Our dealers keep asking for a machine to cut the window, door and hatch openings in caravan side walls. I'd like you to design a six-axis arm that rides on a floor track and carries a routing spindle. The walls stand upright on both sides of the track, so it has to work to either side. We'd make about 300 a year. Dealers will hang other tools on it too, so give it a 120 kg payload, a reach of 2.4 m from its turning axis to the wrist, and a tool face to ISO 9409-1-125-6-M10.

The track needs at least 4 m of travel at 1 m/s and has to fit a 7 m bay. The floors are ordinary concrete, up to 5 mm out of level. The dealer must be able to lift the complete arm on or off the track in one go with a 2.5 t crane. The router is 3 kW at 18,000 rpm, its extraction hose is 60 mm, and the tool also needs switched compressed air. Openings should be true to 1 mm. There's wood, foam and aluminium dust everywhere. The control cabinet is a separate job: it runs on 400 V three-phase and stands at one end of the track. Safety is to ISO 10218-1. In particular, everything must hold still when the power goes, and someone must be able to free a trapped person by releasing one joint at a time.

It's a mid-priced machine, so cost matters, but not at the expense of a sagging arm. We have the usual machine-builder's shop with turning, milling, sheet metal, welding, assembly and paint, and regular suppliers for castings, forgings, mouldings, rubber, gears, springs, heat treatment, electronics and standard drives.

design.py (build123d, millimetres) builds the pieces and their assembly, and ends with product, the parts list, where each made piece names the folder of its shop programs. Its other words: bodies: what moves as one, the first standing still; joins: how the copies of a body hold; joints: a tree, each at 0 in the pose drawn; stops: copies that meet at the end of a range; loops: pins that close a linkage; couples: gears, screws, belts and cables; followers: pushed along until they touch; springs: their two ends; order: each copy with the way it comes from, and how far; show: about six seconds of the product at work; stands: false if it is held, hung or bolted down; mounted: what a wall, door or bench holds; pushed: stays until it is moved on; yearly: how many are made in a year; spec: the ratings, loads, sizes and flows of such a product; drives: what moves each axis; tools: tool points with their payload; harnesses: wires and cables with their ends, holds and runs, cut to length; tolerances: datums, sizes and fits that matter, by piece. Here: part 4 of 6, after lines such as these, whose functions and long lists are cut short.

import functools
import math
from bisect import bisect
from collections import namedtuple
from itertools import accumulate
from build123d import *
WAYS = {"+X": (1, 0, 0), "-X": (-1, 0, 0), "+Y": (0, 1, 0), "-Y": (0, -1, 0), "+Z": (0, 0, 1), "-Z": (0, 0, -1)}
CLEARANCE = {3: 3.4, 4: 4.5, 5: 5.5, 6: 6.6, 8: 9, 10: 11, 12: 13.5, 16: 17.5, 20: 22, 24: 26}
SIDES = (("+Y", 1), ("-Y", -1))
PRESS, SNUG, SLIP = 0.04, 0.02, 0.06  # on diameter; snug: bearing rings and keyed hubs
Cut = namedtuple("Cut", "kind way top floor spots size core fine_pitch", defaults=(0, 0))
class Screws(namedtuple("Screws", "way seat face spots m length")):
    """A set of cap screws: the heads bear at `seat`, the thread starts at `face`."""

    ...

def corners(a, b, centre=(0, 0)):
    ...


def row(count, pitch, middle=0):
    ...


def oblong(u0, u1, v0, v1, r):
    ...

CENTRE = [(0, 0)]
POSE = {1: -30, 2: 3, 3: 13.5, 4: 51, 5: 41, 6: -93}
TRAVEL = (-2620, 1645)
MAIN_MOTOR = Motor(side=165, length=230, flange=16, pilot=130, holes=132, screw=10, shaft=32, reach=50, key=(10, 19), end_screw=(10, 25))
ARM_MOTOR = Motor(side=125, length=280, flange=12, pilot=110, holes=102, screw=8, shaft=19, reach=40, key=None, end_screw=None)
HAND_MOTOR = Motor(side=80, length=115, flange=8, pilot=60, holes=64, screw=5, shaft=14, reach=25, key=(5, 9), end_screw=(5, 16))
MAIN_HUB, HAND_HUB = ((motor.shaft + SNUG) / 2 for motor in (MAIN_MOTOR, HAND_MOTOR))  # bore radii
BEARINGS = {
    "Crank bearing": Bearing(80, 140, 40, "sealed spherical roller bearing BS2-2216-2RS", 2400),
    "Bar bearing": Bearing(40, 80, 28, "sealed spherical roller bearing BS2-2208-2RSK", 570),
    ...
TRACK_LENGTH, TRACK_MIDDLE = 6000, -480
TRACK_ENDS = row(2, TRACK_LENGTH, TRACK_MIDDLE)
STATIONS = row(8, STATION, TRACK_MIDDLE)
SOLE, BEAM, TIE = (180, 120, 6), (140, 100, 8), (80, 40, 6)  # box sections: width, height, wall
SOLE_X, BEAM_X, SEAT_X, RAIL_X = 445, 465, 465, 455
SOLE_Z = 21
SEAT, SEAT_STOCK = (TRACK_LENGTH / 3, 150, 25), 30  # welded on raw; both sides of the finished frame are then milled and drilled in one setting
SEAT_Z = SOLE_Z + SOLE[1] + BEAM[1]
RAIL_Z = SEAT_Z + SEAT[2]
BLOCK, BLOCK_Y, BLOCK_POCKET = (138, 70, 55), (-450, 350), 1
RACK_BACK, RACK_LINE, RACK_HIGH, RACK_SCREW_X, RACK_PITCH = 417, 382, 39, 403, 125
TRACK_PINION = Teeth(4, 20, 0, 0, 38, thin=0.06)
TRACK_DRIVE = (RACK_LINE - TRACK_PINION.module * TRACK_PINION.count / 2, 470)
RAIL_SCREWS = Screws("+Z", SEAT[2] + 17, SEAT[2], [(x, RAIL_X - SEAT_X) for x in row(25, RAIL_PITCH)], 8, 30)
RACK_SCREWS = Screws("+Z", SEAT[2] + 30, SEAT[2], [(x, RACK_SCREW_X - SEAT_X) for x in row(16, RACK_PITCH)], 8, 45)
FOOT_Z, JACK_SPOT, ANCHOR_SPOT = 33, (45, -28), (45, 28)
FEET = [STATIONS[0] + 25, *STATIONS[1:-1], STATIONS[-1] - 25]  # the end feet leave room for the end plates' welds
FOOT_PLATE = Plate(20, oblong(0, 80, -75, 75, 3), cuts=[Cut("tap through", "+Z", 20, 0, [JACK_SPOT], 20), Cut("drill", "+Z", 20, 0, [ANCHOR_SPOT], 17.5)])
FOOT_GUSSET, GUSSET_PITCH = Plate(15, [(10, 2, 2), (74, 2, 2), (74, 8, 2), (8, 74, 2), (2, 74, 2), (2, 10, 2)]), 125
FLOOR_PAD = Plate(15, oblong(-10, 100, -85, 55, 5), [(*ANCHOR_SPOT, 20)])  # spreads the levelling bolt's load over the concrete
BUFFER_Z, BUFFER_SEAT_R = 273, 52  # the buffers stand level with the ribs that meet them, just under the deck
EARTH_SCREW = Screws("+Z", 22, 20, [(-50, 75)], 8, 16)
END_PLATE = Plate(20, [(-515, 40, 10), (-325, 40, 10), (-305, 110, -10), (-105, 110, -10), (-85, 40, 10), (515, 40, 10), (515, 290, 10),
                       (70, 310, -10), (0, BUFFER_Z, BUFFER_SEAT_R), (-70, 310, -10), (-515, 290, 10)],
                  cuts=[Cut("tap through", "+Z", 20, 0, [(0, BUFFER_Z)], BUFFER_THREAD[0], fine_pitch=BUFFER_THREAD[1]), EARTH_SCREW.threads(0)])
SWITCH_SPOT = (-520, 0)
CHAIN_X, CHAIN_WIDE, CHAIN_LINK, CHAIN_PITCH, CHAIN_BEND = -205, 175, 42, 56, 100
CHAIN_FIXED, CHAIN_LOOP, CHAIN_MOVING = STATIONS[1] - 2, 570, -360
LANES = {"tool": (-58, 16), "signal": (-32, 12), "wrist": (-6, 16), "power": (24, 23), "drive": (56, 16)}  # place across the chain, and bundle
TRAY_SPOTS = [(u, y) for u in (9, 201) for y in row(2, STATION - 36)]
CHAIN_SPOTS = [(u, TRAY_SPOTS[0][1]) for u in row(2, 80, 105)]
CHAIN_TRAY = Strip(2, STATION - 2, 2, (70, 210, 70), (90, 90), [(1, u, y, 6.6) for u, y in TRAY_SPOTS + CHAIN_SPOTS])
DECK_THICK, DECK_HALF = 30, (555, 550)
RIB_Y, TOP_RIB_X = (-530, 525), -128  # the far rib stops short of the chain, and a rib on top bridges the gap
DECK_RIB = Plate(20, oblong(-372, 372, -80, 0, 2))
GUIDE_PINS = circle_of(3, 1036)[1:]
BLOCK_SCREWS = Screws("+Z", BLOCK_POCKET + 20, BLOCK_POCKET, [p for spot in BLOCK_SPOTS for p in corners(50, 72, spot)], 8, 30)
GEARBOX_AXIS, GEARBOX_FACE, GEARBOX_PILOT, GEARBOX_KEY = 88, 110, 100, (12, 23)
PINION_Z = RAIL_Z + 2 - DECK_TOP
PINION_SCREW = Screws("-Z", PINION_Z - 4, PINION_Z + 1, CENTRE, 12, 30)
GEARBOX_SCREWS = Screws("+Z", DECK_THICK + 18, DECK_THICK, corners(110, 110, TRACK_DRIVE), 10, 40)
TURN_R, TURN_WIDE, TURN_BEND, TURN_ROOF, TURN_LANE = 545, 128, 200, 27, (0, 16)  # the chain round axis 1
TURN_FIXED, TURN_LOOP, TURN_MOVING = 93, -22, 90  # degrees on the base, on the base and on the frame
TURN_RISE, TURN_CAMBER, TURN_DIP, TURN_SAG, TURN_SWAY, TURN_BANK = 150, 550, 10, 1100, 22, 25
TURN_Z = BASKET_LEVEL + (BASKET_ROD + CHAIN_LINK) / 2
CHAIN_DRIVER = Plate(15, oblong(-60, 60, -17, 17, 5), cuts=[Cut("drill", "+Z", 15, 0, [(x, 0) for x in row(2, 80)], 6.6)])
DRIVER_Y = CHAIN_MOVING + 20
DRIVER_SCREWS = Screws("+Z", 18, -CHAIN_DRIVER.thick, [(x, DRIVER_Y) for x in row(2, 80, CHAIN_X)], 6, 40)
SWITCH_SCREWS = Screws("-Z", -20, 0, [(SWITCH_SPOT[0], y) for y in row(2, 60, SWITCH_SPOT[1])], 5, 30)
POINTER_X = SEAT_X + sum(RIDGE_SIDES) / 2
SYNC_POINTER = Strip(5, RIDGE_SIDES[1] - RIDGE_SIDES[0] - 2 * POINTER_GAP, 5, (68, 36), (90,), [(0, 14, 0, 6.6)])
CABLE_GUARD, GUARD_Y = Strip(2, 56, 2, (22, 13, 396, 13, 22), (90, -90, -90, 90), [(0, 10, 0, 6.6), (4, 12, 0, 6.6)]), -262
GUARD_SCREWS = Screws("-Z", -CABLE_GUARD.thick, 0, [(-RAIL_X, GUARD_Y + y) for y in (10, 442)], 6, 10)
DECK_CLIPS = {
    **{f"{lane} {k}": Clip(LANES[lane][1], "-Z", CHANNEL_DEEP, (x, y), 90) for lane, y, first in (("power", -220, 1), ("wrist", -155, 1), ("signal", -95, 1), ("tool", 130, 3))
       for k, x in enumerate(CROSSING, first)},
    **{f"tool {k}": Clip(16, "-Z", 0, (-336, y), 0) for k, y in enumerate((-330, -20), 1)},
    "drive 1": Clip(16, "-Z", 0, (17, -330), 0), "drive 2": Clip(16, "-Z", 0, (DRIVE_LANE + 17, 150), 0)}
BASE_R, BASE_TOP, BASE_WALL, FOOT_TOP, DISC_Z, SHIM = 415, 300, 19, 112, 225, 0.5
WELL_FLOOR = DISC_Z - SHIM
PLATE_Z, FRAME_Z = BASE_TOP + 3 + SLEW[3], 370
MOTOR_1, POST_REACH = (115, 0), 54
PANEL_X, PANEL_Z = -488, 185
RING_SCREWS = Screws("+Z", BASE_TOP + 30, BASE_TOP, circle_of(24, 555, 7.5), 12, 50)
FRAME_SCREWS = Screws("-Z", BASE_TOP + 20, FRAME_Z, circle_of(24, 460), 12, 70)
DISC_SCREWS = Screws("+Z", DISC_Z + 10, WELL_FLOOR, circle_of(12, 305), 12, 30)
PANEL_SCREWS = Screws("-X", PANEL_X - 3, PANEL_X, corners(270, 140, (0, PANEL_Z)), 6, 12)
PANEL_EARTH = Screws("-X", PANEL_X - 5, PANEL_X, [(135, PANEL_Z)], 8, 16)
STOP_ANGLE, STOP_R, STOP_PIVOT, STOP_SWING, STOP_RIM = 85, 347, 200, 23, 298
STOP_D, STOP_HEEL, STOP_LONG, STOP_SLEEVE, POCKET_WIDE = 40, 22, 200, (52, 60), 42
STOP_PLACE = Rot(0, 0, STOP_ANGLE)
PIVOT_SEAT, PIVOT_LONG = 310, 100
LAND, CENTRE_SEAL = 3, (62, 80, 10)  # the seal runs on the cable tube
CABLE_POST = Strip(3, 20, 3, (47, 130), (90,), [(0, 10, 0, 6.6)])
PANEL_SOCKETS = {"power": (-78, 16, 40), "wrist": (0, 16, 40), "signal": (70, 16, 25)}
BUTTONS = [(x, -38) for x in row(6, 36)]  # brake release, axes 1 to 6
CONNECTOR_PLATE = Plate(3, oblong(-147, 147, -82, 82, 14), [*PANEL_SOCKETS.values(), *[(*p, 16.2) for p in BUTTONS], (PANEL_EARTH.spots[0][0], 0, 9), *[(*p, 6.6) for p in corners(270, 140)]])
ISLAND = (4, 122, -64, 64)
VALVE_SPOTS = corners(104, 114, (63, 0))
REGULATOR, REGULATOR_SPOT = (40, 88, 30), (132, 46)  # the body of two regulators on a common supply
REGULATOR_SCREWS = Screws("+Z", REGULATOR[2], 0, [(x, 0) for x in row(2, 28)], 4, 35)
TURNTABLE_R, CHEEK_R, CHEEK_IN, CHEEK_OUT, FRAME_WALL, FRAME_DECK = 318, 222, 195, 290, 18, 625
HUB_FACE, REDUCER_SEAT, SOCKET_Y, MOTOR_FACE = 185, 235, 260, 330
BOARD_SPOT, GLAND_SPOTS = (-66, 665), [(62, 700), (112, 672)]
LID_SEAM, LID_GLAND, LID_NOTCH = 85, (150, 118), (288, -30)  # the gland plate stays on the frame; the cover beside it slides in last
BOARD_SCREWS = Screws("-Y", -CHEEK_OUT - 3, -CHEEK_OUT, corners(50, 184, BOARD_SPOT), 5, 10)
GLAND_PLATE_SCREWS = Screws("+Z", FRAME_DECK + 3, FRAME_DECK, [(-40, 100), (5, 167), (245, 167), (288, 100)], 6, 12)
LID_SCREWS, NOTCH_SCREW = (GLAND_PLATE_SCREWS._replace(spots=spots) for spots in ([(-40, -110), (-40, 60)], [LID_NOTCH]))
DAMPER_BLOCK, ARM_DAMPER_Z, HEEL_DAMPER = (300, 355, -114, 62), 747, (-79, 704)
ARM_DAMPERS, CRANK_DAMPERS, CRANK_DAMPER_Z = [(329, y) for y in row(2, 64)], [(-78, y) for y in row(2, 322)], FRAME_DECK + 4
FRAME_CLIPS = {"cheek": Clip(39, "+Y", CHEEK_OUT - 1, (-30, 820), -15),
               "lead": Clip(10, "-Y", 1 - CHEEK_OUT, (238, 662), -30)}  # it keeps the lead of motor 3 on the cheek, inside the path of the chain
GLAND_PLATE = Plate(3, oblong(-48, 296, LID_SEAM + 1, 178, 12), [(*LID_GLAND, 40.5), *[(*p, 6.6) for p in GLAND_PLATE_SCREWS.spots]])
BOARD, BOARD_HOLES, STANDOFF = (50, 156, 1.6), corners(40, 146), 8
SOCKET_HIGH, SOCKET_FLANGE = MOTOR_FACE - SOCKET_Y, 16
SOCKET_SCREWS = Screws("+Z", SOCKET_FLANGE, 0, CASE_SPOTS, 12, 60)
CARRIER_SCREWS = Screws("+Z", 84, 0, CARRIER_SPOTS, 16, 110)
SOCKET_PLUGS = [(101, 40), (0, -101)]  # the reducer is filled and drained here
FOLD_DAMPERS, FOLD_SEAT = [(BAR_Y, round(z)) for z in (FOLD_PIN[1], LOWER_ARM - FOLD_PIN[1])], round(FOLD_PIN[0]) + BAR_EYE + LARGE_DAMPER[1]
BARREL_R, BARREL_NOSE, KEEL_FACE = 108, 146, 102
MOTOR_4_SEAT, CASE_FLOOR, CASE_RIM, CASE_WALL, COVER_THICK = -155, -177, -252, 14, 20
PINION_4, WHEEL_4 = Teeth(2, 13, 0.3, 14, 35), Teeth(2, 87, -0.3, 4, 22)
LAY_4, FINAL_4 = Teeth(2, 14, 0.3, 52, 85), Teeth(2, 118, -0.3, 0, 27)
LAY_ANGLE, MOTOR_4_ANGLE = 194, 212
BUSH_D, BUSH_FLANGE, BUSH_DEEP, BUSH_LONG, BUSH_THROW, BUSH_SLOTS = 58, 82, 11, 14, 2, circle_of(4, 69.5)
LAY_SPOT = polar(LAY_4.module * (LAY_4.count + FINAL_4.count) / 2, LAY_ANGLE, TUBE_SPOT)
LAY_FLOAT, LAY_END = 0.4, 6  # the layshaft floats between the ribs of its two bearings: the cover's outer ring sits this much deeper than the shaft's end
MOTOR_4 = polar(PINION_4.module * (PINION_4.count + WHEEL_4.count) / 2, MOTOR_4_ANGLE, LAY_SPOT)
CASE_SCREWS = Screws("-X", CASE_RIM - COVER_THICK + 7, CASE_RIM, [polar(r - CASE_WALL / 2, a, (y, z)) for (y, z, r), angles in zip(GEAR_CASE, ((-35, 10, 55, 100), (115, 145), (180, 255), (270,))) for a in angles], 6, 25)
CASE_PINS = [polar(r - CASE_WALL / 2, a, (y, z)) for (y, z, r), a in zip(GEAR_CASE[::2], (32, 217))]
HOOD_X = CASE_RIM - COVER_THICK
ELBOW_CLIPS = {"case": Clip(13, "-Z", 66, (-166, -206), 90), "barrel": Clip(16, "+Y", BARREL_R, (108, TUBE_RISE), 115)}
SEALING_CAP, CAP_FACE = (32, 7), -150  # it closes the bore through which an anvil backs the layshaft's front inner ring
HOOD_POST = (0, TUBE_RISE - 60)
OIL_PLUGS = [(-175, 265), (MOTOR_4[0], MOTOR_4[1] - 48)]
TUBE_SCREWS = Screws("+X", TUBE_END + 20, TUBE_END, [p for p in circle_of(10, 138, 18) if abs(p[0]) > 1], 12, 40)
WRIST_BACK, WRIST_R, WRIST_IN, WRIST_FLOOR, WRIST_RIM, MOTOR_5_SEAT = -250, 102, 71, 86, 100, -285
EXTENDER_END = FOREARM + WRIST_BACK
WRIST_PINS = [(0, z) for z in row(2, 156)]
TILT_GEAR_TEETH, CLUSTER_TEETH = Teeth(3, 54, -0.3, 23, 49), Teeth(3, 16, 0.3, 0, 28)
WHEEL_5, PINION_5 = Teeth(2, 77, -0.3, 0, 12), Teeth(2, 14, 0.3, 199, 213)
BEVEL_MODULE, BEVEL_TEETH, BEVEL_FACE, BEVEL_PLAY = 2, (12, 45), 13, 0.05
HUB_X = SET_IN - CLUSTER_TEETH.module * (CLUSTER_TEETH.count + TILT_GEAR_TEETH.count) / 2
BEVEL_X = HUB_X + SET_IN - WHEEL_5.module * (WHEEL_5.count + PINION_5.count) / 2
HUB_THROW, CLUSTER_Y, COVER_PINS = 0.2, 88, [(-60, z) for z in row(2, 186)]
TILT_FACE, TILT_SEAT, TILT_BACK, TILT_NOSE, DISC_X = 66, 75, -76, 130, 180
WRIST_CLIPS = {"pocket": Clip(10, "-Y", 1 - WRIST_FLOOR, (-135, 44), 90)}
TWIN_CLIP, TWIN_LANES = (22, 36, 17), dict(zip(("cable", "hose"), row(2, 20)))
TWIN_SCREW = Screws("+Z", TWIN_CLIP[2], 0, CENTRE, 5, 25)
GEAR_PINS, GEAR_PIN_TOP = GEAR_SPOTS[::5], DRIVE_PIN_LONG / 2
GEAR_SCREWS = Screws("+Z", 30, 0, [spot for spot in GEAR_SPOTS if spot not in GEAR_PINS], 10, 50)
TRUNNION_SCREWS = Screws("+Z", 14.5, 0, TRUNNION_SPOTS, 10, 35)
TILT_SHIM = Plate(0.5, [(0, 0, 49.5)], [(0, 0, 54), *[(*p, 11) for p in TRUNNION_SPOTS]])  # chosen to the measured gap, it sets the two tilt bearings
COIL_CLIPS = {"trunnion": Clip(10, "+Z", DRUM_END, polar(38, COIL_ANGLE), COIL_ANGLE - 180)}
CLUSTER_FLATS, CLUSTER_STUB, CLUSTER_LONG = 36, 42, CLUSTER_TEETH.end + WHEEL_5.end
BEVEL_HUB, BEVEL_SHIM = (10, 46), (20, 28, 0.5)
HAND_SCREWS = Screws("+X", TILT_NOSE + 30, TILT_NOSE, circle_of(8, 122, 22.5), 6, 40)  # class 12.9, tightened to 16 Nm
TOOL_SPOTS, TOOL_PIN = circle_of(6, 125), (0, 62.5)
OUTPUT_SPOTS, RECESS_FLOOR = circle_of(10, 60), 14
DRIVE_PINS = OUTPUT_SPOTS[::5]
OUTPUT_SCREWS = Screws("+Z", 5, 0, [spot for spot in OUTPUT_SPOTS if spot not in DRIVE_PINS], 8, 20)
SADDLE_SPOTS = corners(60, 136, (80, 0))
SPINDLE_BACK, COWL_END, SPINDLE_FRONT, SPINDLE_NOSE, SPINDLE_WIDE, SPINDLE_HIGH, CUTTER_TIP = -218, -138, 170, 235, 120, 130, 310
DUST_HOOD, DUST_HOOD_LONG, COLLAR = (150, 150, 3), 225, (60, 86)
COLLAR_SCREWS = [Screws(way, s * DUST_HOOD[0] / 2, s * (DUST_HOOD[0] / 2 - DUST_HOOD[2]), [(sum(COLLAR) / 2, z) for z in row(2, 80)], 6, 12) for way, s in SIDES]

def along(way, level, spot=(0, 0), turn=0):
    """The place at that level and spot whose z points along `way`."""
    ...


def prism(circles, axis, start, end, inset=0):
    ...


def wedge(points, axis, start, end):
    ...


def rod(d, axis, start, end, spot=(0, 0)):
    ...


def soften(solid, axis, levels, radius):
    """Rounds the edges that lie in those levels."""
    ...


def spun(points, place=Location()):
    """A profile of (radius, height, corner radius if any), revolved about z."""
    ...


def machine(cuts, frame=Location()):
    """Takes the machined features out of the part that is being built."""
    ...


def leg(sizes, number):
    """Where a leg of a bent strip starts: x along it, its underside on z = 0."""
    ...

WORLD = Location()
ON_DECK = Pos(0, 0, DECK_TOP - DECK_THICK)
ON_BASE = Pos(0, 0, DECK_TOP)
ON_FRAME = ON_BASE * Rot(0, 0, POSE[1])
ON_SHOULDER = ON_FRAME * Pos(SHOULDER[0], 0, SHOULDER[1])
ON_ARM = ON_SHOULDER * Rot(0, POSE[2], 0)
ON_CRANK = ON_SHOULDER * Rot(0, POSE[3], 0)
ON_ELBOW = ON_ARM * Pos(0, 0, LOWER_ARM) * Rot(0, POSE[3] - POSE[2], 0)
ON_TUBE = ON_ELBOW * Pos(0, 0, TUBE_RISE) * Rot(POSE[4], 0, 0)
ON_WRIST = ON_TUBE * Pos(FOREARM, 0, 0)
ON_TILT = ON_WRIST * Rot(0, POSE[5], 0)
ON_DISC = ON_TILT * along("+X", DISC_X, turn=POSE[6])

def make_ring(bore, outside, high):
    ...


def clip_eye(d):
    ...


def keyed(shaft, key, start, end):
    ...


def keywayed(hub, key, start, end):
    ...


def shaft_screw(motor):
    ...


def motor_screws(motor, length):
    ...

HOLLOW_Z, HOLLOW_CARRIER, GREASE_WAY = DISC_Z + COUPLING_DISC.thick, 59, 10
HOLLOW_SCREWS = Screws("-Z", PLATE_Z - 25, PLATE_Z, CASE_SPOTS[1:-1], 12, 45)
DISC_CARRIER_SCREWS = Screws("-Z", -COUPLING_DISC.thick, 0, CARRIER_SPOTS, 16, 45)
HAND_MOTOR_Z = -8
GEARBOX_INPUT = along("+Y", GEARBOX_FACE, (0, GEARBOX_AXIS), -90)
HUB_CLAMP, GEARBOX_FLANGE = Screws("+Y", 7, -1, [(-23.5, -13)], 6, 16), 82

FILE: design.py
def make_track_gearbox_output():
    end, shoulder, crown = PINION_SCREW.face, PINION_Z + TRACK_PINION.end, GEARBOX_AXIS - 10.1
    with BuildPart() as shaft:
        add(keyed(spun([(0, end), (20, end), (20, shoulder), (24, shoulder), (24, 30), (47.9, 30), (47.9, crown), (0, crown)]), GEARBOX_KEY, end + 2, end + 34))
        machine([PINION_SCREW.threads()])
    return shaft.part


def make_track_gearbox_input():
    with BuildPart() as hub:
        add(keywayed(spun([(0, -88), (10, -88), (10, -59), (24, -59), (24, -21), (32, -21), (32, -5), (MAIN_HUB, -5), (MAIN_HUB, -51), (0, -51)]), MAIN_MOTOR.key, -51, -5))
        add(wedge(corners(20, 2, (-24, 0)), "Z", -45, -5), mode=Mode.SUBTRACT)
        machine([HUB_CLAMP.sinks(32), HUB_CLAMP.holes(), HUB_CLAMP.threads(-26)])
    return hub.part


CHAIN_HOLES, CHAIN_COMB, CHAIN_END = [(20, z) for z in row(2, 80)], 7, 7
CHAIN_ROOF = Cut("tap through", "+Y", CHAIN_LINK / 2, CHAIN_LINK / 2 - CHAIN_END, CHAIN_HOLES, 6)
TURN_HANGER = CHAIN_ROOF._replace(top=TURN_ROOF, floor=TURN_ROOF - CHAIN_END)
CHAIN_SOLE = Cut("drill", "-Y", -CHAIN_LINK / 2, CHAIN_END - CHAIN_LINK / 2, CHAIN_HOLES, CLEARANCE[6])
TURN_RUNS = [TURN_R * math.radians(end - TURN_LOOP) + CHAIN_HOLES[0][0] for end in (TURN_FIXED, TURN_MOVING + POSE[1])]
TURN_ENDS = [frame * Rot(0, 0, angle) * Plane((TURN_R, CHAIN_HOLES[0][0], z), x_dir=(0, -1, 0), z_dir=(-1, 0, 0)).location
             for frame, angle, z in ((ON_BASE, TURN_FIXED, TURN_Z), (ON_FRAME, TURN_MOVING, TURN_Z + 2 * TURN_BEND))]


def chain_line(path):
    with BuildLine() as line:
        edge = Line((0, 0), (path[0], 0))
        for move in path[1:]:
            edge = JernArc(edge @ 1, edge % 1, *move) if isinstance(move, tuple) else Line(edge @ 1, edge @ 1 + (edge % 1) * move)
    return line.wire()


def chain_end(wide, holes, lanes):
    """Gives the chain that is being built its end bracket and strain relief."""
    add([wedge(corners(*sizes), "Z", 2 - wide / 2, wide / 2 - 2) for sizes in ((34, CHAIN_END, (19, (holes.top + holes.floor) / 2)), (10, CHAIN_LINK - 4, (CHAIN_COMB, 0)))], clean=False)
    machine([holes, *[Cut("drill", "-X", 0, 2 * CHAIN_COMB, [(0, across)], d) for across, d in lanes]])


def energy_chain(path, holes):
    """It starts along +x at its bracket, and bends in the xy plane."""
    line, high, wide = chain_line(path), CHAIN_LINK / 2 - 0.5, CHAIN_WIDE
    count = round(line.length / CHAIN_PITCH)

    def beside(link, out):
        p, t = line @ (link / count), line % (link / count)
        return (p.X - out * t.Y, p.Y + out * t.X)

    edge = [(k + f, high - notch) for k in range(count) for f, notch in ((0, 12), (0.1, 0), (0.9, 0))] + [(count, high - 12)]
    band = [beside(k, out) for k, out in edge] + [beside(k, -out) for k, out in edge[::-1]]
    rungs = [[beside(k + f, s * (high - depth)) for f, depth in ((0.36, 3), (0.64, 3), (0.64, 6.5), (0.36, 6.5))] for k in range(1, count) for s in (1, -1)]
    with BuildPart() as chain:
        add([*[wedge(band, "Z", z, z + 9) for z in (-wide / 2, wide / 2 - 9)], *[wedge(rung, "Z", 4 - wide / 2, wide / 2 - 4) for rung in rungs]], clean=False)
        chain_end(wide, holes, LANES.values())
    return chain.part

@functools.cache
def turn_line():
    """The middle of the chain round axis 1, unrolled."""
    arch = (TURN_RUNS[0], (TURN_BEND, TURN_RISE), (TURN_CAMBER, 180 + TURN_DIP - TURN_RISE))
    fall = ((chain_line((*arch, (TURN_SAG, -TURN_DIP))) @ 1).Y - 2 * TURN_BEND) / math.sin(math.radians(TURN_DIP))
    landed = (*arch, fall, (TURN_SAG, -TURN_DIP))
    return chain_line((*landed, (chain_line(landed) @ 1).X - TURN_RUNS[0] + TURN_RUNS[1]))


TURN_LINKS = round(turn_line().length / CHAIN_PITCH)
TURN_SPLIT, TURN_LEANING = 27, (23, 34, TURN_LINKS - 1)  # links: where the two halves meet, and where the lean starts, is greatest and ends


def turn_joint(k, across=0):
    """A point on the pin of link k, so far inward from the chain's middle."""
    (run, high, _), heading = turn_line() @ (k / TURN_LINKS), turn_line() % (k / TURN_LINKS)
    first, most, last = TURN_LEANING
    lean = math.sin(math.pi / 2 * max(min((k - first) / (most - first), (last - k) / (last - most)), 0)) ** 2
    pin = Pos(0, high, TURN_SWAY * lean) * Rot(0, 0, math.degrees(math.atan2(heading.Y, heading.X))) * Rot(-TURN_BANK * lean, 0, 0)
    spoke = Rot(0, 0, TURN_FIXED - math.degrees((run - CHAIN_HOLES[0][0]) / TURN_R)) * Plane((TURN_R, 0, TURN_Z), x_dir=(0, -1, 0), z_dir=(-1, 0, 0)).location
    return ON_BASE * spoke * pin * Pos(0, 0, across)


def circular_chain(end, joints, holes):
    """The links between those joints, from the bracket at `end`."""
    high, count, back = CHAIN_LINK / 2 - 0.5, len(joints) - 1, end.inverse()

    def link(k, across):
        (a, b), (c, d) = ([(back * turn_joint(joint, across + more)).position for joint in joints[k:k + 2]] for more in (0, 1))
        return Plane(a, x_dir=b - a, z_dir=(b - a).cross(c + d - a - b).cross(b - a)).location, (b - a).length

    def side_plate(k, across):
        frame, length = link(k, across)
        half = [(-6 * (k > 0), high - 12), (5, high), (length - 8, high), (length - 2 * (k == count - 1), high - 10)]
        return wedge([(x, -y) for x, y in half] + half[::-1], "Z", *row(2, 15 - 4 * (k % 2))).moved(frame)

    with BuildPart() as chain:
        add([*[side_plate(k, across) for k in range(count) for across in row(2, TURN_WIDE - 15)],
             *[wedge(corners(22, 3.5, (CHAIN_PITCH / 2, y)), "Z", *row(2, TURN_WIDE - 14)).moved(link(k, 0)[0]) for k in range(1, count) for y in row(2, 2 * high - 9.5)]], clean=False)
        chain_end(TURN_WIDE, holes, [TURN_LANE])
    return chain.part


def make_track_chain():
    return energy_chain((CHAIN_LOOP - CHAIN_FIXED,), CHAIN_SOLE)


def make_track_chain_end():
    return energy_chain((CHAIN_LOOP - CHAIN_MOVING, (CHAIN_BEND, -180)), CHAIN_ROOF)


def make_turn_chain():
    return circular_chain(TURN_ENDS[0], range(TURN_SPLIT + 1), CHAIN_SOLE)


def make_turn_chain_end():
    return circular_chain(TURN_ENDS[1], range(TURN_LINKS, TURN_SPLIT - 1, -1), TURN_HANGER)


def make_limit_switch():
    with BuildPart() as switch:
        add(prism(oblong(-20, 20, -40, 40, 4), "Z", 0, 20))
        add(prism(oblong(-20, 20, -20, 20, 4), "Z", 20, 40))
        add(rod(12, "X", -20, -32, (0, 12)))
        machine([Cut("drill", "+Z", 20, 0, [(0, y) for y in row(2, 60)], 5.5)])
    return switch.part


# ---------------------------------------------------------------- bought: air and spindle
def make_valve_island():
    with BuildPart() as island:
        add(prism(oblong(*ISLAND, 4), "Z", 0, 8))
        with Locations(*[(74, y, 8) for y in row(5, 20)]):
            Box(92, 18, 20, align=(Align.CENTER, Align.CENTER, Align.MIN))
            with GridLocations(56, 1, 2, 1):
                Box(24, 15, 30, align=(Align.CENTER, Align.CENTER, Align.MIN))  # solenoids
            Cylinder(3, 23, align=(Align.CENTER, Align.CENTER, Align.MIN))  # hand override
        add(prism(oblong(ISLAND[0] + 1, 26, -49, 49, 3), "Z", 8, 40))  # exhaust silencer
        with Locations(*VALVE_SPOTS):
            Hole(3.3)
    return island.part


def make_air_regulator():
    wide, high, deep = REGULATOR
    with BuildPart() as regulator:
        add(prism(oblong(*row(2, wide), *row(2, high), 3), "Z", 0, deep))
        add([spun([(0, 0), (13, 0), (13, 10), (20, 10), (19, 42, 8), (0, 42)], Pos(0, y, deep)) for y in row(2, high / 2 + 2)])  # knobs
        machine([REGULATOR_SCREWS.holes()])
    return regulator.part


COWL = (128, 146)
COWL_THREAD = Cut("tap", "+Y", COWL[0] / 2, COWL[0] / 2 - 10, [(-178, 40)], TWIN_SCREW.m)
SPINDLE_THREADS = [Cut("tap", "-Z", -COWL[1] / 2, 26 - COWL[1] / 2, [(-160, 0)], 16), COWL_THREAD, *[screws.threads() for screws in COLLAR_SCREWS]]
TERMINAL_BOX, SPINDLE_PORTS = (-45, 56, -45, 45), [(-45, y, -98) for y in (0, 28)]
SPINDLE_SCREWS = Screws("-Z", SPINDLE_HIGH / 2 - 10, SPINDLE_HIGH / 2, [(-x, y) for x, y in SADDLE_SPOTS], 8, 20)


def spindle_shaft(play):
    return [(0, -180 - play), (17 + play, -180 - play), (17 + play, -90 - play), (28 + play, -90 - play), (28 + play, 40 + play), (20 + play, 40 + play), (20 + play, SPINDLE_NOSE + 5)]


def make_spindle_body():
    wide, high = SPINDLE_WIDE / 2, SPINDLE_HIGH / 2
    with BuildPart() as spindle:
        add(prism(oblong(-wide, wide, -high, high, 8), "X", COWL_END, SPINDLE_FRONT))
        with Locations(*[(-36, y, z) for y in (-wide, wide) for z in row(7, 13, -6)]):
            Box(170, 14, 6, mode=Mode.SUBTRACT)  # cooling fins
        with Locations((-80, 0, high - 5)):
            Box(86, 156, 10)  # mounting foot
        add(soften(prism(oblong(*row(2, COWL[0]), *row(2, COWL[1]), 12), "X", SPINDLE_BACK, COWL_END), "X", [SPINDLE_BACK], 6))  # fan cowl
        add([make_ring(d - 12, d, 5).moved(along("+X", SPINDLE_BACK)) for d in (44, 62, 80, 98)], mode=Mode.SUBTRACT)  # its grille
        add(prism(oblong(*2 * row(2, 2 * COLLAR_SCREWS[0].face), 6), "X", *COLLAR))
        add(prism(oblong(*TERMINAL_BOX, 8), "Z", -high, -high - 60))
        add(spun([(0, 0), (13, 0), (13, 60), (9, 64), (4, 125), (0, 125)], along("-Z", -high, (-120, -36))))  # air silencer
        add(rod(84, "X", SPINDLE_FRONT, SPINDLE_NOSE))
        add(spun([*spindle_shaft(0.05), (0, SPINDLE_NOSE + 5)], along("+X", 0)), mode=Mode.SUBTRACT)
        machine([*SPINDLE_THREADS, SPINDLE_SCREWS.holes()])
    return spindle.part


def make_spindle_shaft():
    chuck = [(r, SPINDLE_NOSE + x) for r, x in ((25, 5), (25, 22), (18, 28), (6 - SNUG, 28), (6 - SNUG, 0), (0, 0))]
    return spun([*spindle_shaft(0), *chuck], along("+X", 0))


def make_router_cutter():
    with BuildPart() as bit:
        add(rod(12, "X", SPINDLE_NOSE, CUTTER_TIP))
        for _, s in SIDES:
            add(wedge([(s * 1.5, 0), (s * 8, 0), (s * 8, s * 8), (s * 1.5, s * 8)], "X", CUTTER_TIP - 37, CUTTER_TIP), mode=Mode.SUBTRACT)
    return bit.part


# ---------------------------------------------------------------- copies, bodies, joins and the order of assembly
# Screws, studs and nuts are set with thread locker, plugs and hose fittings with thread sealant.
# Motor flanges, motor sockets, the gear cover and both faces of the hollow reducer take flange sealant. None of these is drawn
PLACES, BODIES, JOINS, ORDER = {}, {}, [], []


def at(frame, *xyz):
    return [round(v, 3) for v in (frame * Pos(*xyz)).position]


def toward(frame, way):
    return [round(v, 7) for v in (frame * Pos(*WAYS.get(way, way))).position - frame.position]


def place(name, body, *places):
    """Adds copies of a piece to a body, and gives their names."""
    known = PLACES.setdefault(name, [])
    names = [f"{name}-{len(known) + k + 1}" for k in range(len(places))]
    known += places
    BODIES.setdefault(body, []).extend(names)
    return names


def put(steps, names, frame, way, travel, then=None):
    """`then` is a second move on the way out."""
    out = toward(frame, way)
    steps.append({"put": names, "path": [[travel * v for v in out], then]} if then else {"put": names, "from": out, "travel": travel})


def join(how, names, others):
    JOINS.extend([a, b, how] for a in names for b in others)


def fit(steps, name, body, *places, way="+Z", travel=120, then=None, **joins):
    """Places copies, and brings them in along their own `way`."""
    names = place(name, body, *places)
    put(steps, names, places[0], way, travel, then)
    for how, others in joins.items():
        join(how, names, others)
    return names


def screw(steps, body, screws, *frames, travel=0, then=None):
    places = [frame * along(screws.way, screws.seat, spot) for frame in frames for spot in screws.spots]
    return fit(steps, f"Screw M{screws.m}x{screws.length}", body, *places, travel=travel or screws.length + 5, then=then)


def bring(steps, name, group, frame, way, travel):
    steps.append({"group": name, "steps": group})
    put(steps, ["@" + name], frame, way, travel)


def bearing(steps, name, bodies, frame, housing=(), travel=120, deeper=0):
    outer, inner = place(name + " outer ring", bodies[0], frame * Pos(0, 0, -deeper)), place(name + " inner ring", bodies[1], frame)
    put(steps, outer + inner, frame, "+Z", travel)
    join("press", outer, housing)
    return inner


def eccentric_bearing(steps, label, bodies, frame, way="+Z"):
    """A roller bearing in its eccentric bush."""
    group = []
    bush = fit(group, "Eccentric bush", bodies[0], frame)
    ring = bearing(group, "Layshaft bearing", bodies, frame * Pos(-BUSH_THROW, 0, 0), bush)
    bring(steps, label, group, frame, way, 200)
    return ring


def lock_bush(steps, body, slots):
    fit(steps, "Bush screw", body, *[PLACES["Eccentric bush"][-1] * Pos(*spot, BUSH_LONG) for spot in slots])


def motor_on(steps, name, axis, body, frame, sizes, length, pinion=None):
    """A motor on its seat. Its pinion (name, place, way) is fitted on the bench, and slides into mesh."""
    case, rotor = place(name + " case", body, frame), place(name + " rotor", f"{axis} rotor", frame)
    if pinion:
        group = [{"put": case + rotor}]
        hub = fit(group, pinion[0], f"{axis} rotor", pinion[1], way=pinion[2])
        if sizes.end_screw:
            screw(group, f"{axis} rotor", shaft_screw(sizes), frame, travel=60)
        else:
            join("press", hub, rotor)
        bring(steps, f"{axis} motor", group, frame, "+Z", 130)
    else:
        put(steps, case + rotor, frame, "+Z", 80)
    screw(steps, body, motor_screws(sizes, length), frame)
    MOTORS[axis] = Drive(case[0], rotor[0], frame, sizes)


def clip_on(steps, body, frame, clips):
    """P-clips with their screws, as holds for the wiring."""
    for name, clip in clips.items():
        seat = frame * along(*clip[1:])
        HOLDS[name] = {"by": fit(steps, f"Clip {clip.d}", body, seat)[0], "at": at(seat, *clip_eye(clip.d)), "along": toward(seat, "+Y")}
        screw(steps, body, Screws("+Z", 2, 0, CENTRE, 6, 10), seat, travel=80)


def twin_clip_on(steps, name, body, seat):
    clip = fit(steps, "Twin clip", body, seat, travel=30)[0]
    screw(steps, body, TWIN_SCREW, seat)
    HOLDS.update({f"{line} {name}": {"by": clip, "at": at(seat, 0, y, TWIN_CLIP[2] / 2), "along": toward(seat, "+X")} for line, y in TWIN_LANES.items()})


def gland(steps, name, way, frame):
    HOLDS[f"{name} {way}"] = {"by": fit(steps, name, "frame", frame)[0], "at": at(frame, 0, 0, 9), "along": toward(frame, "+Z")}


def meshing(turn, count, mate, line, back=None):
    """How far the mate is turned, if a wheel is turned by `turn` and meets it at the angle `line`."""
    return (line + 180 if back is None else back) + 180 / mate + (line - turn) * count / mate


Drive = namedtuple("Drive", "case rotor frame sizes")
MOTORS, HOLDS = {}, {}
CLUSTER_TURN = meshing(POSE[5], TILT_GEAR_TEETH.count, CLUSTER_TEETH.count, 180)
PINION_TURN = Rot(0, 0, math.degrees((TRACK_DRIVE[1] - TRACK_MIDDLE) / (TRACK_DRIVE[0] - RACK_LINE)))
LENGTHWISE = {1: Rot(0, 0, -90), -1: Rot(0, 0, 90)}  # the piece's y points outward


def build_track(steps):
    soles = fit(steps, "Sole", "track", *[Pos(s * SOLE_X, TRACK_MIDDLE, SOLE_Z + SOLE[1] / 2) * LENGTHWISE[s] for s in (-1, 1)])
    fit(steps, "Cross tie", "track", *[Pos(0, y, SOLE_Z + TIE[1] / 2) for y in STATIONS], weld=soles)
    beams, seats = [], {}
    for s, sole, name in zip((-1, 1), soles, ("Rail seat", "Rack seat")):
        beams += fit(steps, "Beam", "track", Pos(s * BEAM_X, TRACK_MIDDLE, SEAT_Z - BEAM[1] / 2) * LENGTHWISE[s], weld=[sole])
        seats[s] = [Pos(s * SEAT_X, y, SEAT_Z) * LENGTHWISE[s] for y in row(3, SEAT[0], TRACK_MIDDLE)]
        for seat in seats[s]:
            fit(steps, name, "track", seat, weld=beams[-1:])
        feet = [Pos(s * (SOLE_X + SOLE[0] / 2), y, FOOT_Z) * Rot(0, 0, 90 - 90 * s) for y in FEET]
        plates = fit(steps, "Foot plate", "track", *feet, weld=[sole])
        for y in row(2, GUSSET_PITCH, FOOT_GUSSET.thick / 2):
            for gusset, foot in zip(fit(steps, "Foot gusset", "track", *[foot * along("-Y", y) * Pos(0, FOOT_PLATE.thick, 0) for foot in feet], way="+X", weld=[sole]), plates):
                join("weld", [gusset], [foot])
    for y, seat in zip(TRAVEL, ("Rail seat-1", "Rail seat-3")):
        fit(steps, "End flag", "track", Pos(SWITCH_SPOT[0], y, RAIL_Z), weld=[seat])
    for y, way in zip((TRACK_ENDS[0], TRACK_ENDS[1] + END_PLATE.thick), ("+Z", "-Z")):
        fit(steps, "End plate", "track", along("-Y", y), way=way, weld=soles + beams)
    fit(steps, "Earth lock washer", "track", PLACES["End plate"][0] * Pos(*EARTH_SCREW.spots[0], EARTH_SCREW.face))
    fit(steps, "Earth screw", "track", PLACES["End plate"][0] * Pos(*EARTH_SCREW.spots[0], EARTH_SCREW.seat))
    feet = PLACES["Foot plate"]
    fit(steps, "Floor pad", "track", *[foot * Pos(0, 0, -FOOT_Z) for foot in feet], way="-Z")
    fit(steps, "Levelling nut", "track", *[foot * Pos(*JACK_SPOT, FOOT_PLATE.thick) for foot in feet])
    fit(steps, "Levelling bolt", "track", *[foot * Pos(*JACK_SPOT, FLOOR_PAD.thick + 60 - FOOT_Z) for foot in feet])
    fit(steps, "Anchor stud", "track", *[foot * Pos(*ANCHOR_SPOT, -FOOT_Z) for foot in feet])
    fit(steps, "Anchor nut", "track", *[foot * Pos(*ANCHOR_SPOT, FOOT_PLATE.thick) for foot in feet])
    for y, (way, _) in zip(TRACK_ENDS, SIDES):
        fit(steps, "Track buffer", "track", along(way, y, (0, BUFFER_Z)))
    for s in (-1, 1):
        rail = place("Rail", "track", Pos(s * RAIL_X, TRACK_MIDDLE, RAIL_Z) * LENGTHWISE[s])
        blocks = place("Runner block", "carriage", *[Pos(s * RAIL_X, y, RAIL_Z) * LENGTHWISE[s] for y in BLOCK_Y])
        put(steps, rail + blocks, WORLD, "+Z", 100)
        screw(steps, "track", RAIL_SCREWS, seats[s][0], seats[s][2])
        screw(steps, "track", RAIL_SCREWS, seats[s][1])
        steps[-1]["aside"] = {block: [0, SEAT[0], 0] for block in blocks}
    fit(steps, "Rack", "track", Pos(RACK_SCREW_X, TRACK_MIDDLE, RAIL_Z) * LENGTHWISE[-1])
    screw(steps, "track", RACK_SCREWS, *seats[1])
    fit(steps, "Chain tray", "track", *[tray * leg(CHAIN_TRAY, 1).inverse() for tray in TRAYS], way="-X", travel=300)  # the piece's -x points up
    screw(steps, "track", Screws("+Z", CHAIN_TRAY.thick, 0, TRAY_SPOTS, 6, 10), *TRAYS, travel=100)
    put(steps, place("Track chain", "track", CHAIN_ENDS[0]) + place("Track chain end", "carriage", CHAIN_ENDS[1]), WORLD, "+Z", 300)
    screw(steps, "track", Screws("+Z", CHAIN_TRAY.thick + CHAIN_END, 0, CHAIN_SPOTS, 6, 16), TRAYS[1], travel=80)


def build_carriage(steps):
    group = []
    deck = fit(group, "Deck", "carriage", ON_DECK)
    for name, y in zip(("Deck rib", "Cable rib"), RIB_Y):
        fit(group, name, "carriage", ON_DECK * along("-Y", y + DECK_RIB.thick), way="-Y", weld=deck)
    fit(group, "Deck rib", "carriage", ON_BASE * along("+Y", RIB_Y[1], (TOP_RIB_X, 0)), way="-Y", weld=deck)
    clip_on(group, "carriage", ON_DECK, DECK_CLIPS)
    fit(group, "Cable guard", "carriage", ON_DECK * along("-Z", 0, (-RAIL_X, GUARD_Y), -90))
    screw(group, "carriage", GUARD_SCREWS, ON_DECK)
    fit(group, "Limit switch", "carriage", ON_DECK * along("-Z", 0, SWITCH_SPOT))
    screw(group, "carriage", SWITCH_SCREWS, ON_DECK)
    fit(steps, "Chain driver", "carriage", ON_DECK * Pos(CHAIN_X, DRIVER_Y, -CHAIN_DRIVER.thick))
    bring(steps, "deck", group, WORLD, "+Z", 200)
    screw(steps, "carriage", BLOCK_SCREWS, ON_DECK)
    screw(steps, "carriage", DRIVER_SCREWS, ON_DECK)
    drive = ON_BASE * Pos(*TRACK_DRIVE, 0)
    gearbox = place("Track gearbox case", "carriage", drive) + place("Track gearbox output", "track pinion", drive * PINION_TURN) + place("Track gearbox input", "track rotor", drive * GEARBOX_INPUT)
    group = [{"put": gearbox}]
    fit(group, "Rack pinion", "track pinion", drive * Pos(0, 0, PINION_Z) * PINION_TURN, way="-Z", press=gearbox[1:2])
    fit(group, "Pinion washer", "track pinion", drive * along("-Z", PINION_Z))
    screw(group, "track pinion", PINION_SCREW, drive)
    bring(steps, "track gearbox", group, drive, "+Z", 160)
    screw(steps, "carriage", GEARBOX_SCREWS, ON_DECK)
    motor_on(steps, "Main motor", "track", "carriage", drive * GEARBOX_INPUT, MAIN_MOTOR, 35)
    screw(steps, "track rotor", HUB_CLAMP, drive * GEARBOX_INPUT, travel=110)
    join("clamp", gearbox[2:], [MOTORS["track"].rotor])
    fit(steps, "Access plug", "carriage", drive * GEARBOX_INPUT * along("+Y", GEARBOX_FLANGE, HUB_CLAMP.spots[0]))
    pointer = ON_DECK * along("-Y", -DECK_HALF[1], (POINTER_X, DECK_THICK), -90)
    fit(steps, "Sync pointer", "carriage", pointer)
    screw(steps, "carriage", Screws("+Z", SYNC_POINTER.thick, 0, [(14, 0)], 6, 12), pointer)
    fit(steps, "Guide pin", "carriage", *[ON_BASE * Pos(*spot, -15) for spot in GUIDE_PINS], press=deck)


def build_base(steps):
    fit(steps, "Base", "carriage", ON_BASE)
    group = []
    pin = fit(group, "Stop pin", "stop pin", ON_STOP * Pos(0, 0, -STOP_HEEL))
    fit(group, "Stop sleeve", "stop pin", ON_STOP * Pos(0, 0, STOP_LONG - STOP_SLEEVE[1]), press=pin)
    bring(steps, "stop pin", group, WORLD, "+Z", 150)
    fit(steps, "Shoulder screw", "carriage", ON_BASE * STOP_PLACE * along("+X", PIVOT_SEAT, (0, STOP_PIVOT)), travel=130)
    rings = place("Slewing outer ring", "carriage", ON_BASE * Pos(0, 0, BASE_TOP)) + place("Slewing inner ring", "frame", ON_FRAME * Pos(0, 0, BASE_TOP))
    put(steps, rings, WORLD, "+Z", 120)
    screw(steps, "carriage", RING_SCREWS, ON_BASE)
    fit(steps, "Disc shim", "carriage", ON_BASE * Pos(0, 0, WELL_FLOOR), travel=150)
    disc = fit(steps, "Coupling disc", "carriage", ON_BASE * Pos(0, 0, DISC_Z), travel=150)
    screw(steps, "carriage", DISC_SCREWS, ON_BASE)
    fit(steps, "Cable tube", "carriage", ON_BASE * Pos(0, 0, DISC_Z), press=disc)
    group, low = [], Pos(0, 0, HOLLOW_Z)
    lid = fit(group, "Gearbox plate", "frame", ON_FRAME * Pos(0, 0, PLATE_Z - LAND))
    fit(group, "Centre seal", "frame", ON_FRAME * along("-Z", FRAME_Z), way="-Z", press=lid)
    put(group, place("Hollow reducer case", "frame", ON_FRAME * low) + place("Hollow reducer carrier", "carriage", ON_BASE * low), WORLD, "-Z", 60)
    screw(group, "frame", HOLLOW_SCREWS, ON_FRAME)
    pinion = ("Hollow reducer pinion", ON_FRAME * along("+Z", HOLLOW_Z, MOTOR_1, -90), "-Z")
    motor_on(group, "Main motor", "axis 1", "frame", ON_FRAME * along("+Z", FRAME_Z, MOTOR_1, -90), MAIN_MOTOR, 35, pinion)
    for where, body, post in ((steps, "carriage", BASE_POST), (group, "frame", FRAME_POST)):
        fit(where, "Cable post", body, post)
        screw(where, body, Screws("+Z", CABLE_POST.thick, 0, [(10, 0)], 6, 12), post)
    on_plate, in_neck = GREASE_LINES["Grease fill"][-1]
    fit(group, "Hose fitting", "frame", on_plate, travel=30)
    bring(steps, "axis 1 drive", group, WORLD, "+Z", 200)
    group = []
    fit(group, "Shoulder frame", "frame", ON_FRAME)
    fit(group, "Hose fitting", "frame", in_neck, travel=30, then=[0, 0, -200])
    bring(steps, "shoulder frame", group, WORLD, "+Z", 350)
    screw(steps, "frame", FRAME_SCREWS, ON_FRAME)
    screw(steps, "carriage", DISC_CARRIER_SCREWS, ON_BASE * low)
    for seat in GREASE_LINES["Grease drain"][-1]:
        fit(steps, "Hose fitting", "carriage", seat, travel=30)
    for body, wall, cut, _ in GREASE_LINES.values():
        fit(steps, "Oil plug", body, wall * along("+X", cut.top, cut.spots[0]))
    group = []
    fit(group, "Connector plate", "carriage", PANEL)
    for lane, (x, y, m) in PANEL_SOCKETS.items():
        fit(group, f"{lane.title()} socket", "carriage", PANEL * Pos(x, y, CONNECTOR_PLATE.thick))
        fit(group, f"Panel nut M{m}", "carriage", PANEL * along("-Z", 0, (x, y)))
    for n, spot in enumerate(BUTTONS, 1):
        seat = PANEL * Pos(*spot, CONNECTOR_PLATE.thick)
        put(group, place("Release switch", "carriage", seat) + place("Release button", f"button {n}", seat), PANEL, "+Z", 60)
    fit(group, "Switch nut", "carriage", *[PANEL * along("-Z", 0, spot) for spot in BUTTONS])
    bring(steps, "connector plate", group, PANEL, "+Z", 80)
    screw(steps, "carriage", PANEL_SCREWS, ON_BASE)
    fit(steps, "Earth lock washer", "carriage", ON_BASE * along("-X", PANEL_X - CONNECTOR_PLATE.thick, PANEL_EARTH.spots[0]))
    fit(steps, "Earth screw", "carriage", ON_BASE * along("-X", PANEL_EARTH.seat, PANEL_EARTH.spots[0]))
    fit(steps, "Damper", "frame", *[ON_FRAME * Pos(*spot, z) for spots, z in ((ARM_DAMPERS, ARM_DAMPER_Z), (CRANK_DAMPERS, CRANK_DAMPER_Z)) for spot in spots])
    fit(steps, "Heel damper", "frame", ON_FRAME * along("-X", DAMPER_BLOCK[0], HEEL_DAMPER))
    for way, s in SIDES:
        for spot, kind in zip(GLAND_SPOTS[::-s], ("Power", "Signal")):
            gland(steps, f"{kind} gland", way, ON_FRAME * along(way, s * (CHEEK_OUT - 2), spot))
    group = []
    fit(group, "Gland plate", "frame", ON_LID)
    gland(group, "Harness gland", "+Z", ON_LID * Pos(*LID_GLAND, GLAND_PLATE.thick))
    fit(group, "Panel nut M40", "frame", ON_LID * along("-Z", 0, LID_GLAND))
    bring(steps, "gland plate", group, ON_LID, "+Z", 650)
    screw(steps, "frame", GLAND_PLATE_SCREWS, ON_FRAME)
    screw(steps, "frame", NOTCH_SCREW, ON_FRAME)
    clip_on(steps, "frame", ON_FRAME, FRAME_CLIPS)


def close_frame(steps):
    """After the upper harness is plugged in, the cover goes in from behind, with its notch under the front screw."""
    steps.append({"put": place("Frame cover", "frame", ON_LID), "path": [toward(ON_FRAME, move) for move in ((-14, 0, 0), (0, 0, 40), (-450, 0, 0))]})
    screw(steps, "frame", LID_SCREWS, ON_FRAME)


def mount_board(steps):
    group, cover = [], ON_FRAME * along("-Y", -CHEEK_OUT, BOARD_SPOT)
    fit(group, "Board cover", "frame", cover)
    fit(group, "Standoff", "frame", *[cover * along("-Z", 0, spot) for spot in BOARD_HOLES])
    fit(group, "Measuring board", "frame", ON_BOARD)
    screw(group, "frame", Screws("+Z", BOARD[2], 0, BOARD_HOLES, 3, 6), ON_BOARD)
    bring(steps, "board unit", group, cover, "+Z", 80)
    screw(steps, "frame", BOARD_SCREWS, ON_FRAME)

def build_shoulder(steps):
    group = []
    arm = fit(group, "Lower arm", "lower arm", ON_ARM)
    fit(group, "Fold damper", "lower arm", *[ON_ARM * along("-X", FOLD_SEAT, spot) for spot in FOLD_DAMPERS])
    rings = bearing(group, "Crank bearing", ("lower arm", "crank"), ON_ARM * along("-Y", -30), arm)
    fit(group, "Outer sleeve", "lower arm", ON_ARM * along("-Y", -70))
    fit(group, "Inner sleeve", "crank", ON_ARM * along("-Y", -70))
    rings += bearing(group, "Crank bearing", ("lower arm", "crank"), ON_ARM * along("-Y", -76), arm)
    join("press", rings, fit(group, "Crank", "crank", ON_CRANK, way="-Y", travel=400))
    bring(steps, "lower arm", group, ON_FRAME, "+Z", 600)
    for (way, s), axis, body in zip(SIDES, ("axis 2", "axis 3"), ("lower arm", "crank")):
        fixed, link = (frame * along(way, s * HUB_FACE, turn=90 + 90 * s) for frame in (ON_SHOULDER, ON_ARM if s > 0 else ON_CRANK))
        put(steps, place("Reducer case", "frame", fixed) + place("Reducer carrier", body, link), fixed, "+Z", 150)
        screw(steps, body, CARRIER_SCREWS, link)
        socket = fixed * Pos(0, 0, SOCKET_Y - HUB_FACE)
        fit(steps, "Motor socket", "frame", socket)
        screw(steps, "frame", SOCKET_SCREWS, socket)
        fit(steps, "Oil plug", "frame", *[socket * Pos(*spot, SOCKET_HIGH) for spot in SOCKET_PLUGS])
        motor_on(steps, "Main motor", axis, "frame", socket * Pos(0, 0, SOCKET_HIGH), MAIN_MOTOR, 35, ("Reducer input gear", fixed, "-Z"))


def build_elbow(steps):
    housing = fit(steps, "Elbow housing", "upper arm", ON_ELBOW)
    rings = bearing(steps, "Tube front bearing", ("upper arm", "tube"), ON_TUBE * along("+X", 98), housing)
    rings += bearing(steps, "Tube rear bearing", ("upper arm", "tube"), ON_TUBE * along("-X", CASE_FLOOR + 25), housing)
    fit(steps, "Tube front seal", "upper arm", ON_TUBE * along("-X", BARREL_NOSE), way="-Z", press=housing)
    shaft = ON_TUBE * along("+X", HOOD_X)
    tube = fit(steps, "Tube shaft", "tube", shaft, travel=450, press=rings)
    fit(steps, "Key 12x8", "tube", shaft * along("+X", 44, (0, 79)), travel=12, then=toward(shaft, (0, 0, -150)), press=tube)
    rings = bearing(steps, "Layshaft bearing", ("upper arm", "layshaft"), ON_ELBOW * along("-X", CASE_FLOOR + 12, LAY_SPOT), housing)
    fit(steps, "Cover dowel", "upper arm", *[ON_ELBOW * along("-X", CASE_RIM + 8, spot) for spot in CASE_PINS], press=housing)
    fit(steps, "Final gear", "tube", shaft * Pos(0, 0, 63), way="-Z", press=tube)
    fit(steps, "Lock nut KM19", "tube", shaft * along("-Z", 63))
    lay_turn = meshing(POSE[4], FINAL_4.count, LAY_4.count, LAY_ANGLE)
    lay, group = ON_ELBOW * along("+X", CASE_RIM - 14, LAY_SPOT, lay_turn), []
    layshaft = fit(group, "Layshaft", "layshaft", lay)
    fit(group, "Key 6x6", "layshaft", lay * along("+X", 7, (0, 25)), press=layshaft)
    fit(group, "Lay wheel", "layshaft", lay * Pos(0, 0, 14), way="-Z", press=layshaft)
    bring(steps, "layshaft", group, lay, "-Z", 130)
    cover, group = ON_ELBOW * along("+X", HOOD_X), []
    lid = fit(group, "Gear cover", "upper arm", cover)
    rings += bearing(group, "Layshaft bearing", ("upper arm", "layshaft"), cover * Pos(*LAY_SPOT, LAY_END), lid, deeper=LAY_FLOAT)
    fit(group, "Pinion bearing", "upper arm", cover * Pos(*MOTOR_4, 7.5), press=lid)
    join("press", rings, layshaft)
    fit(group, "Tube rear seal", "upper arm", shaft * Pos(0, 0, 8), press=lid)
    bring(steps, "gear cover", group, cover, "-Z", 160)
    screw(steps, "upper arm", CASE_SCREWS, ON_ELBOW)
    fit(steps, "Sealing cap", "upper arm", ON_ELBOW * along("+X", CAP_FACE, LAY_SPOT), travel=40, press=housing)
    fit(steps, "Oil plug", "upper arm", *[ON_ELBOW * along("-X", HOOD_X, spot) for spot in OIL_PLUGS])
    foot = ON_ELBOW * along("-X", HOOD_X, HOOD_POST)
    fit(steps, "Post washer", "upper arm", foot)
    fit(steps, "Cable post", "upper arm", ELBOW_POST, way="-Z", travel=160)
    screw(steps, "upper arm", Screws("+Z", 1.6 + CABLE_POST.thick, 0, CENTRE, 6, 12), foot)
    clip_on(steps, "upper arm", ON_ELBOW, ELBOW_CLIPS)
    pinion = ON_ELBOW * along("+X", CASE_RIM + 2 - PINION_4.start, MOTOR_4, meshing(lay_turn, WHEEL_4.count, PINION_4.count, MOTOR_4_ANGLE))
    motor_on(steps, "Arm motor", "axis 4", "upper arm", ON_ELBOW * along("+X", MOTOR_4_SEAT, MOTOR_4), ARM_MOTOR, 25, pinion=("Motor pinion", pinion, "-Z"))
    extender = fit(steps, "Arm extender", "tube", ON_TUBE, way="+X")
    screw(steps, "tube", TUBE_SCREWS, ON_TUBE, travel=700)
    fit(steps, "Dowel", "tube", *[ON_TUBE * along("+X", EXTENDER_END - 10, spot) for spot in WRIST_PINS], press=extender)


def build_hand(steps):
    fit(steps, "Tilting body", "tilt", ON_TILT)
    nose, turned_nose = ON_TILT * along("+X", TILT_NOSE), ON_DISC * Pos(0, 0, TILT_NOSE - DISC_X)
    case, output = place("Hand reducer case", "tilt", nose), place("Hand reducer output", "disc", turned_nose)
    group = [{"put": case + output}]
    motor_on(group, "Hand motor", "axis 6", "tilt", nose * along("-Z", HAND_MOTOR_Z), HAND_MOTOR, 16, ("Hand reducer cam", nose, "+Z"))
    bring(steps, "axis 6 drive", group, nose, "+Z", 160)
    screw(steps, "tilt", HAND_SCREWS, ON_TILT)
    disc = fit(steps, "Tool disc", "disc", ON_DISC)
    fit(steps, "Drive pin", "disc", *[ON_DISC * Pos(*spot, RECESS_FLOOR) for spot in DRIVE_PINS], press=disc + output)
    screw(steps, "disc", OUTPUT_SCREWS, ON_DISC)
    fit(steps, "Dowel", "disc", ON_DISC * Pos(*TOOL_PIN, 10), press=disc)


def build_wrist(steps):
    housing = fit(steps, "Wrist housing", "tube", ON_WRIST)
    bevel_turn = meshing(CLUSTER_TURN, WHEEL_5.count, PINION_5.count, 180)
    apex = ON_WRIST * along("+Y", 0, (BEVEL_X, 0), bevel_turn)
    wheel = place("Bevel wheel", "bevel shaft", apex)
    steps.append({"put": wheel, "path": [toward(ON_WRIST, (0, -28, 0)), toward(ON_WRIST, (-160, 0, 0))]})
    group, stem, bush = [], apex * Pos(0, 0, -84), ON_WRIST * along("+Y", CLUSTER_Y - BUSH_LONG, (BEVEL_X, BUSH_THROW), -90)
    shaft = fit(group, "Bevel shaft", "bevel shaft", stem, press=wheel)
    rings = eccentric_bearing(group, "bevel bush", ("tube", "bevel shaft"), bush, "-Z")
    fit(group, "Bevel shim", "bevel shaft", apex * along("-Z", CLUSTER_Y - BUSH_LONG), travel=200)
    fit(group, "Bevel spacer", "bevel shaft", apex * Pos(0, 0, BEVEL_HUB[1]), way="-Z", travel=200)
    fit(group, "Key 6x6", "bevel shaft", stem * along("+X", 6.5, (0, 114)), press=shaft)
    bring(steps, "bevel shaft", group, apex, "+Z", 230)
    lock_bush(steps, "tube", BUSH_SLOTS[::2])
    near = ON_WRIST * along("-Y", -73, (BEVEL_X, 0))
    fit(steps, "Bevel sleeve", "bevel shaft", apex * along("-Z", BEVEL_HUB[0]), travel=150)
    fit(steps, "Bevel shim", "bevel shaft", near * Pos(0, 0, -BEVEL_SHIM[2]))
    join("press", rings + bearing(steps, "Bevel bearing", ("tube", "bevel shaft"), near, housing), shaft)
    fit(steps, "End washer", "bevel shaft", near * Pos(0, 0, 12))
    screw(steps, "bevel shaft", Screws("+Z", 16, 11, CENTRE, 8, 20), near)
    cone = ON_WRIST * along("-X", BEVEL_X, turn=meshing(bevel_turn, *BEVEL_TEETH[::-1], 180, 0))
    motor_on(steps, "Arm motor", "axis 5", "tube", ON_WRIST * along("-X", MOTOR_5_SEAT), ARM_MOTOR, 25, pinion=("Bevel pinion", cone, "-Z"))
    clip_on(steps, "tube", ON_WRIST, WRIST_CLIPS)


def hang_hand(steps):
    group, housing = [], ["Wrist housing-1"]
    build_hand(group)
    bring(steps, "hand", group, ON_TILT, "+X", 260)
    fit(steps, "Tilt shim", "tilt", ON_TILT * along("-Y", -TILT_FACE))
    for (way, s), name, screws, shim in zip(SIDES, ("Tilt gear", "Trunnion"), (GEAR_SCREWS, TRUNNION_SCREWS), (0, TILT_SHIM.thick)):
        journal, seat = [], ON_TILT * along(way, s * (TILT_FACE + shim))  # its bearing is pressed on at the bench, and slides into the housing
        stub = fit(journal, name, "tilt", seat)
        join("press", stub, bearing(journal, "Tilt bearing", ("tube", "tilt"), ON_WRIST * along(way, s * (TILT_SEAT + BEARINGS["Tilt bearing"].width)) * Rot(180, 0, 0)))
        bring(steps, name.lower(), journal, seat, "+Z", 120)
        if screws is GEAR_SCREWS:
            fit(steps, "Drive pin", "tilt", *[seat * Pos(*spot, GEAR_PIN_TOP) for spot in GEAR_PINS], press=[*stub, "Tilting body-1"])
        screw(steps, "tilt", screws, seat)
    clip_on(steps, "tilt", PLACES["Trunnion"][0], COIL_CLIPS)
    fit(steps, "Gear hub", "tube", ON_WRIST * along("+Y", WRIST_IN + 1, (HUB_X, -HUB_THROW)))
    group, cluster = [], ON_WRIST * along("+Y", CLUSTER_Y, (HUB_X, 0), CLUSTER_TURN)
    pinion = fit(group, "Cluster pinion", "cluster gear", cluster)
    fit(group, "Cluster wheel", "cluster gear", cluster * Pos(0, 0, CLUSTER_TEETH.end), press=pinion)
    for z in (0, CLUSTER_LONG / 2):
        fit(group, "Needle bearing", "cluster gear", cluster * Pos(0, 0, z), press=pinion)
    bring(steps, "cluster gear", group, cluster, "+Z", 80)
    fit(steps, "Thrust washer", "tube", cluster * Pos(0, 0, CLUSTER_LONG + 0.15))
    fit(steps, "Cover dowel", "tube", *[ON_WRIST * along("+Y", WRIST_RIM - 8, spot) for spot in COVER_PINS], press=housing)
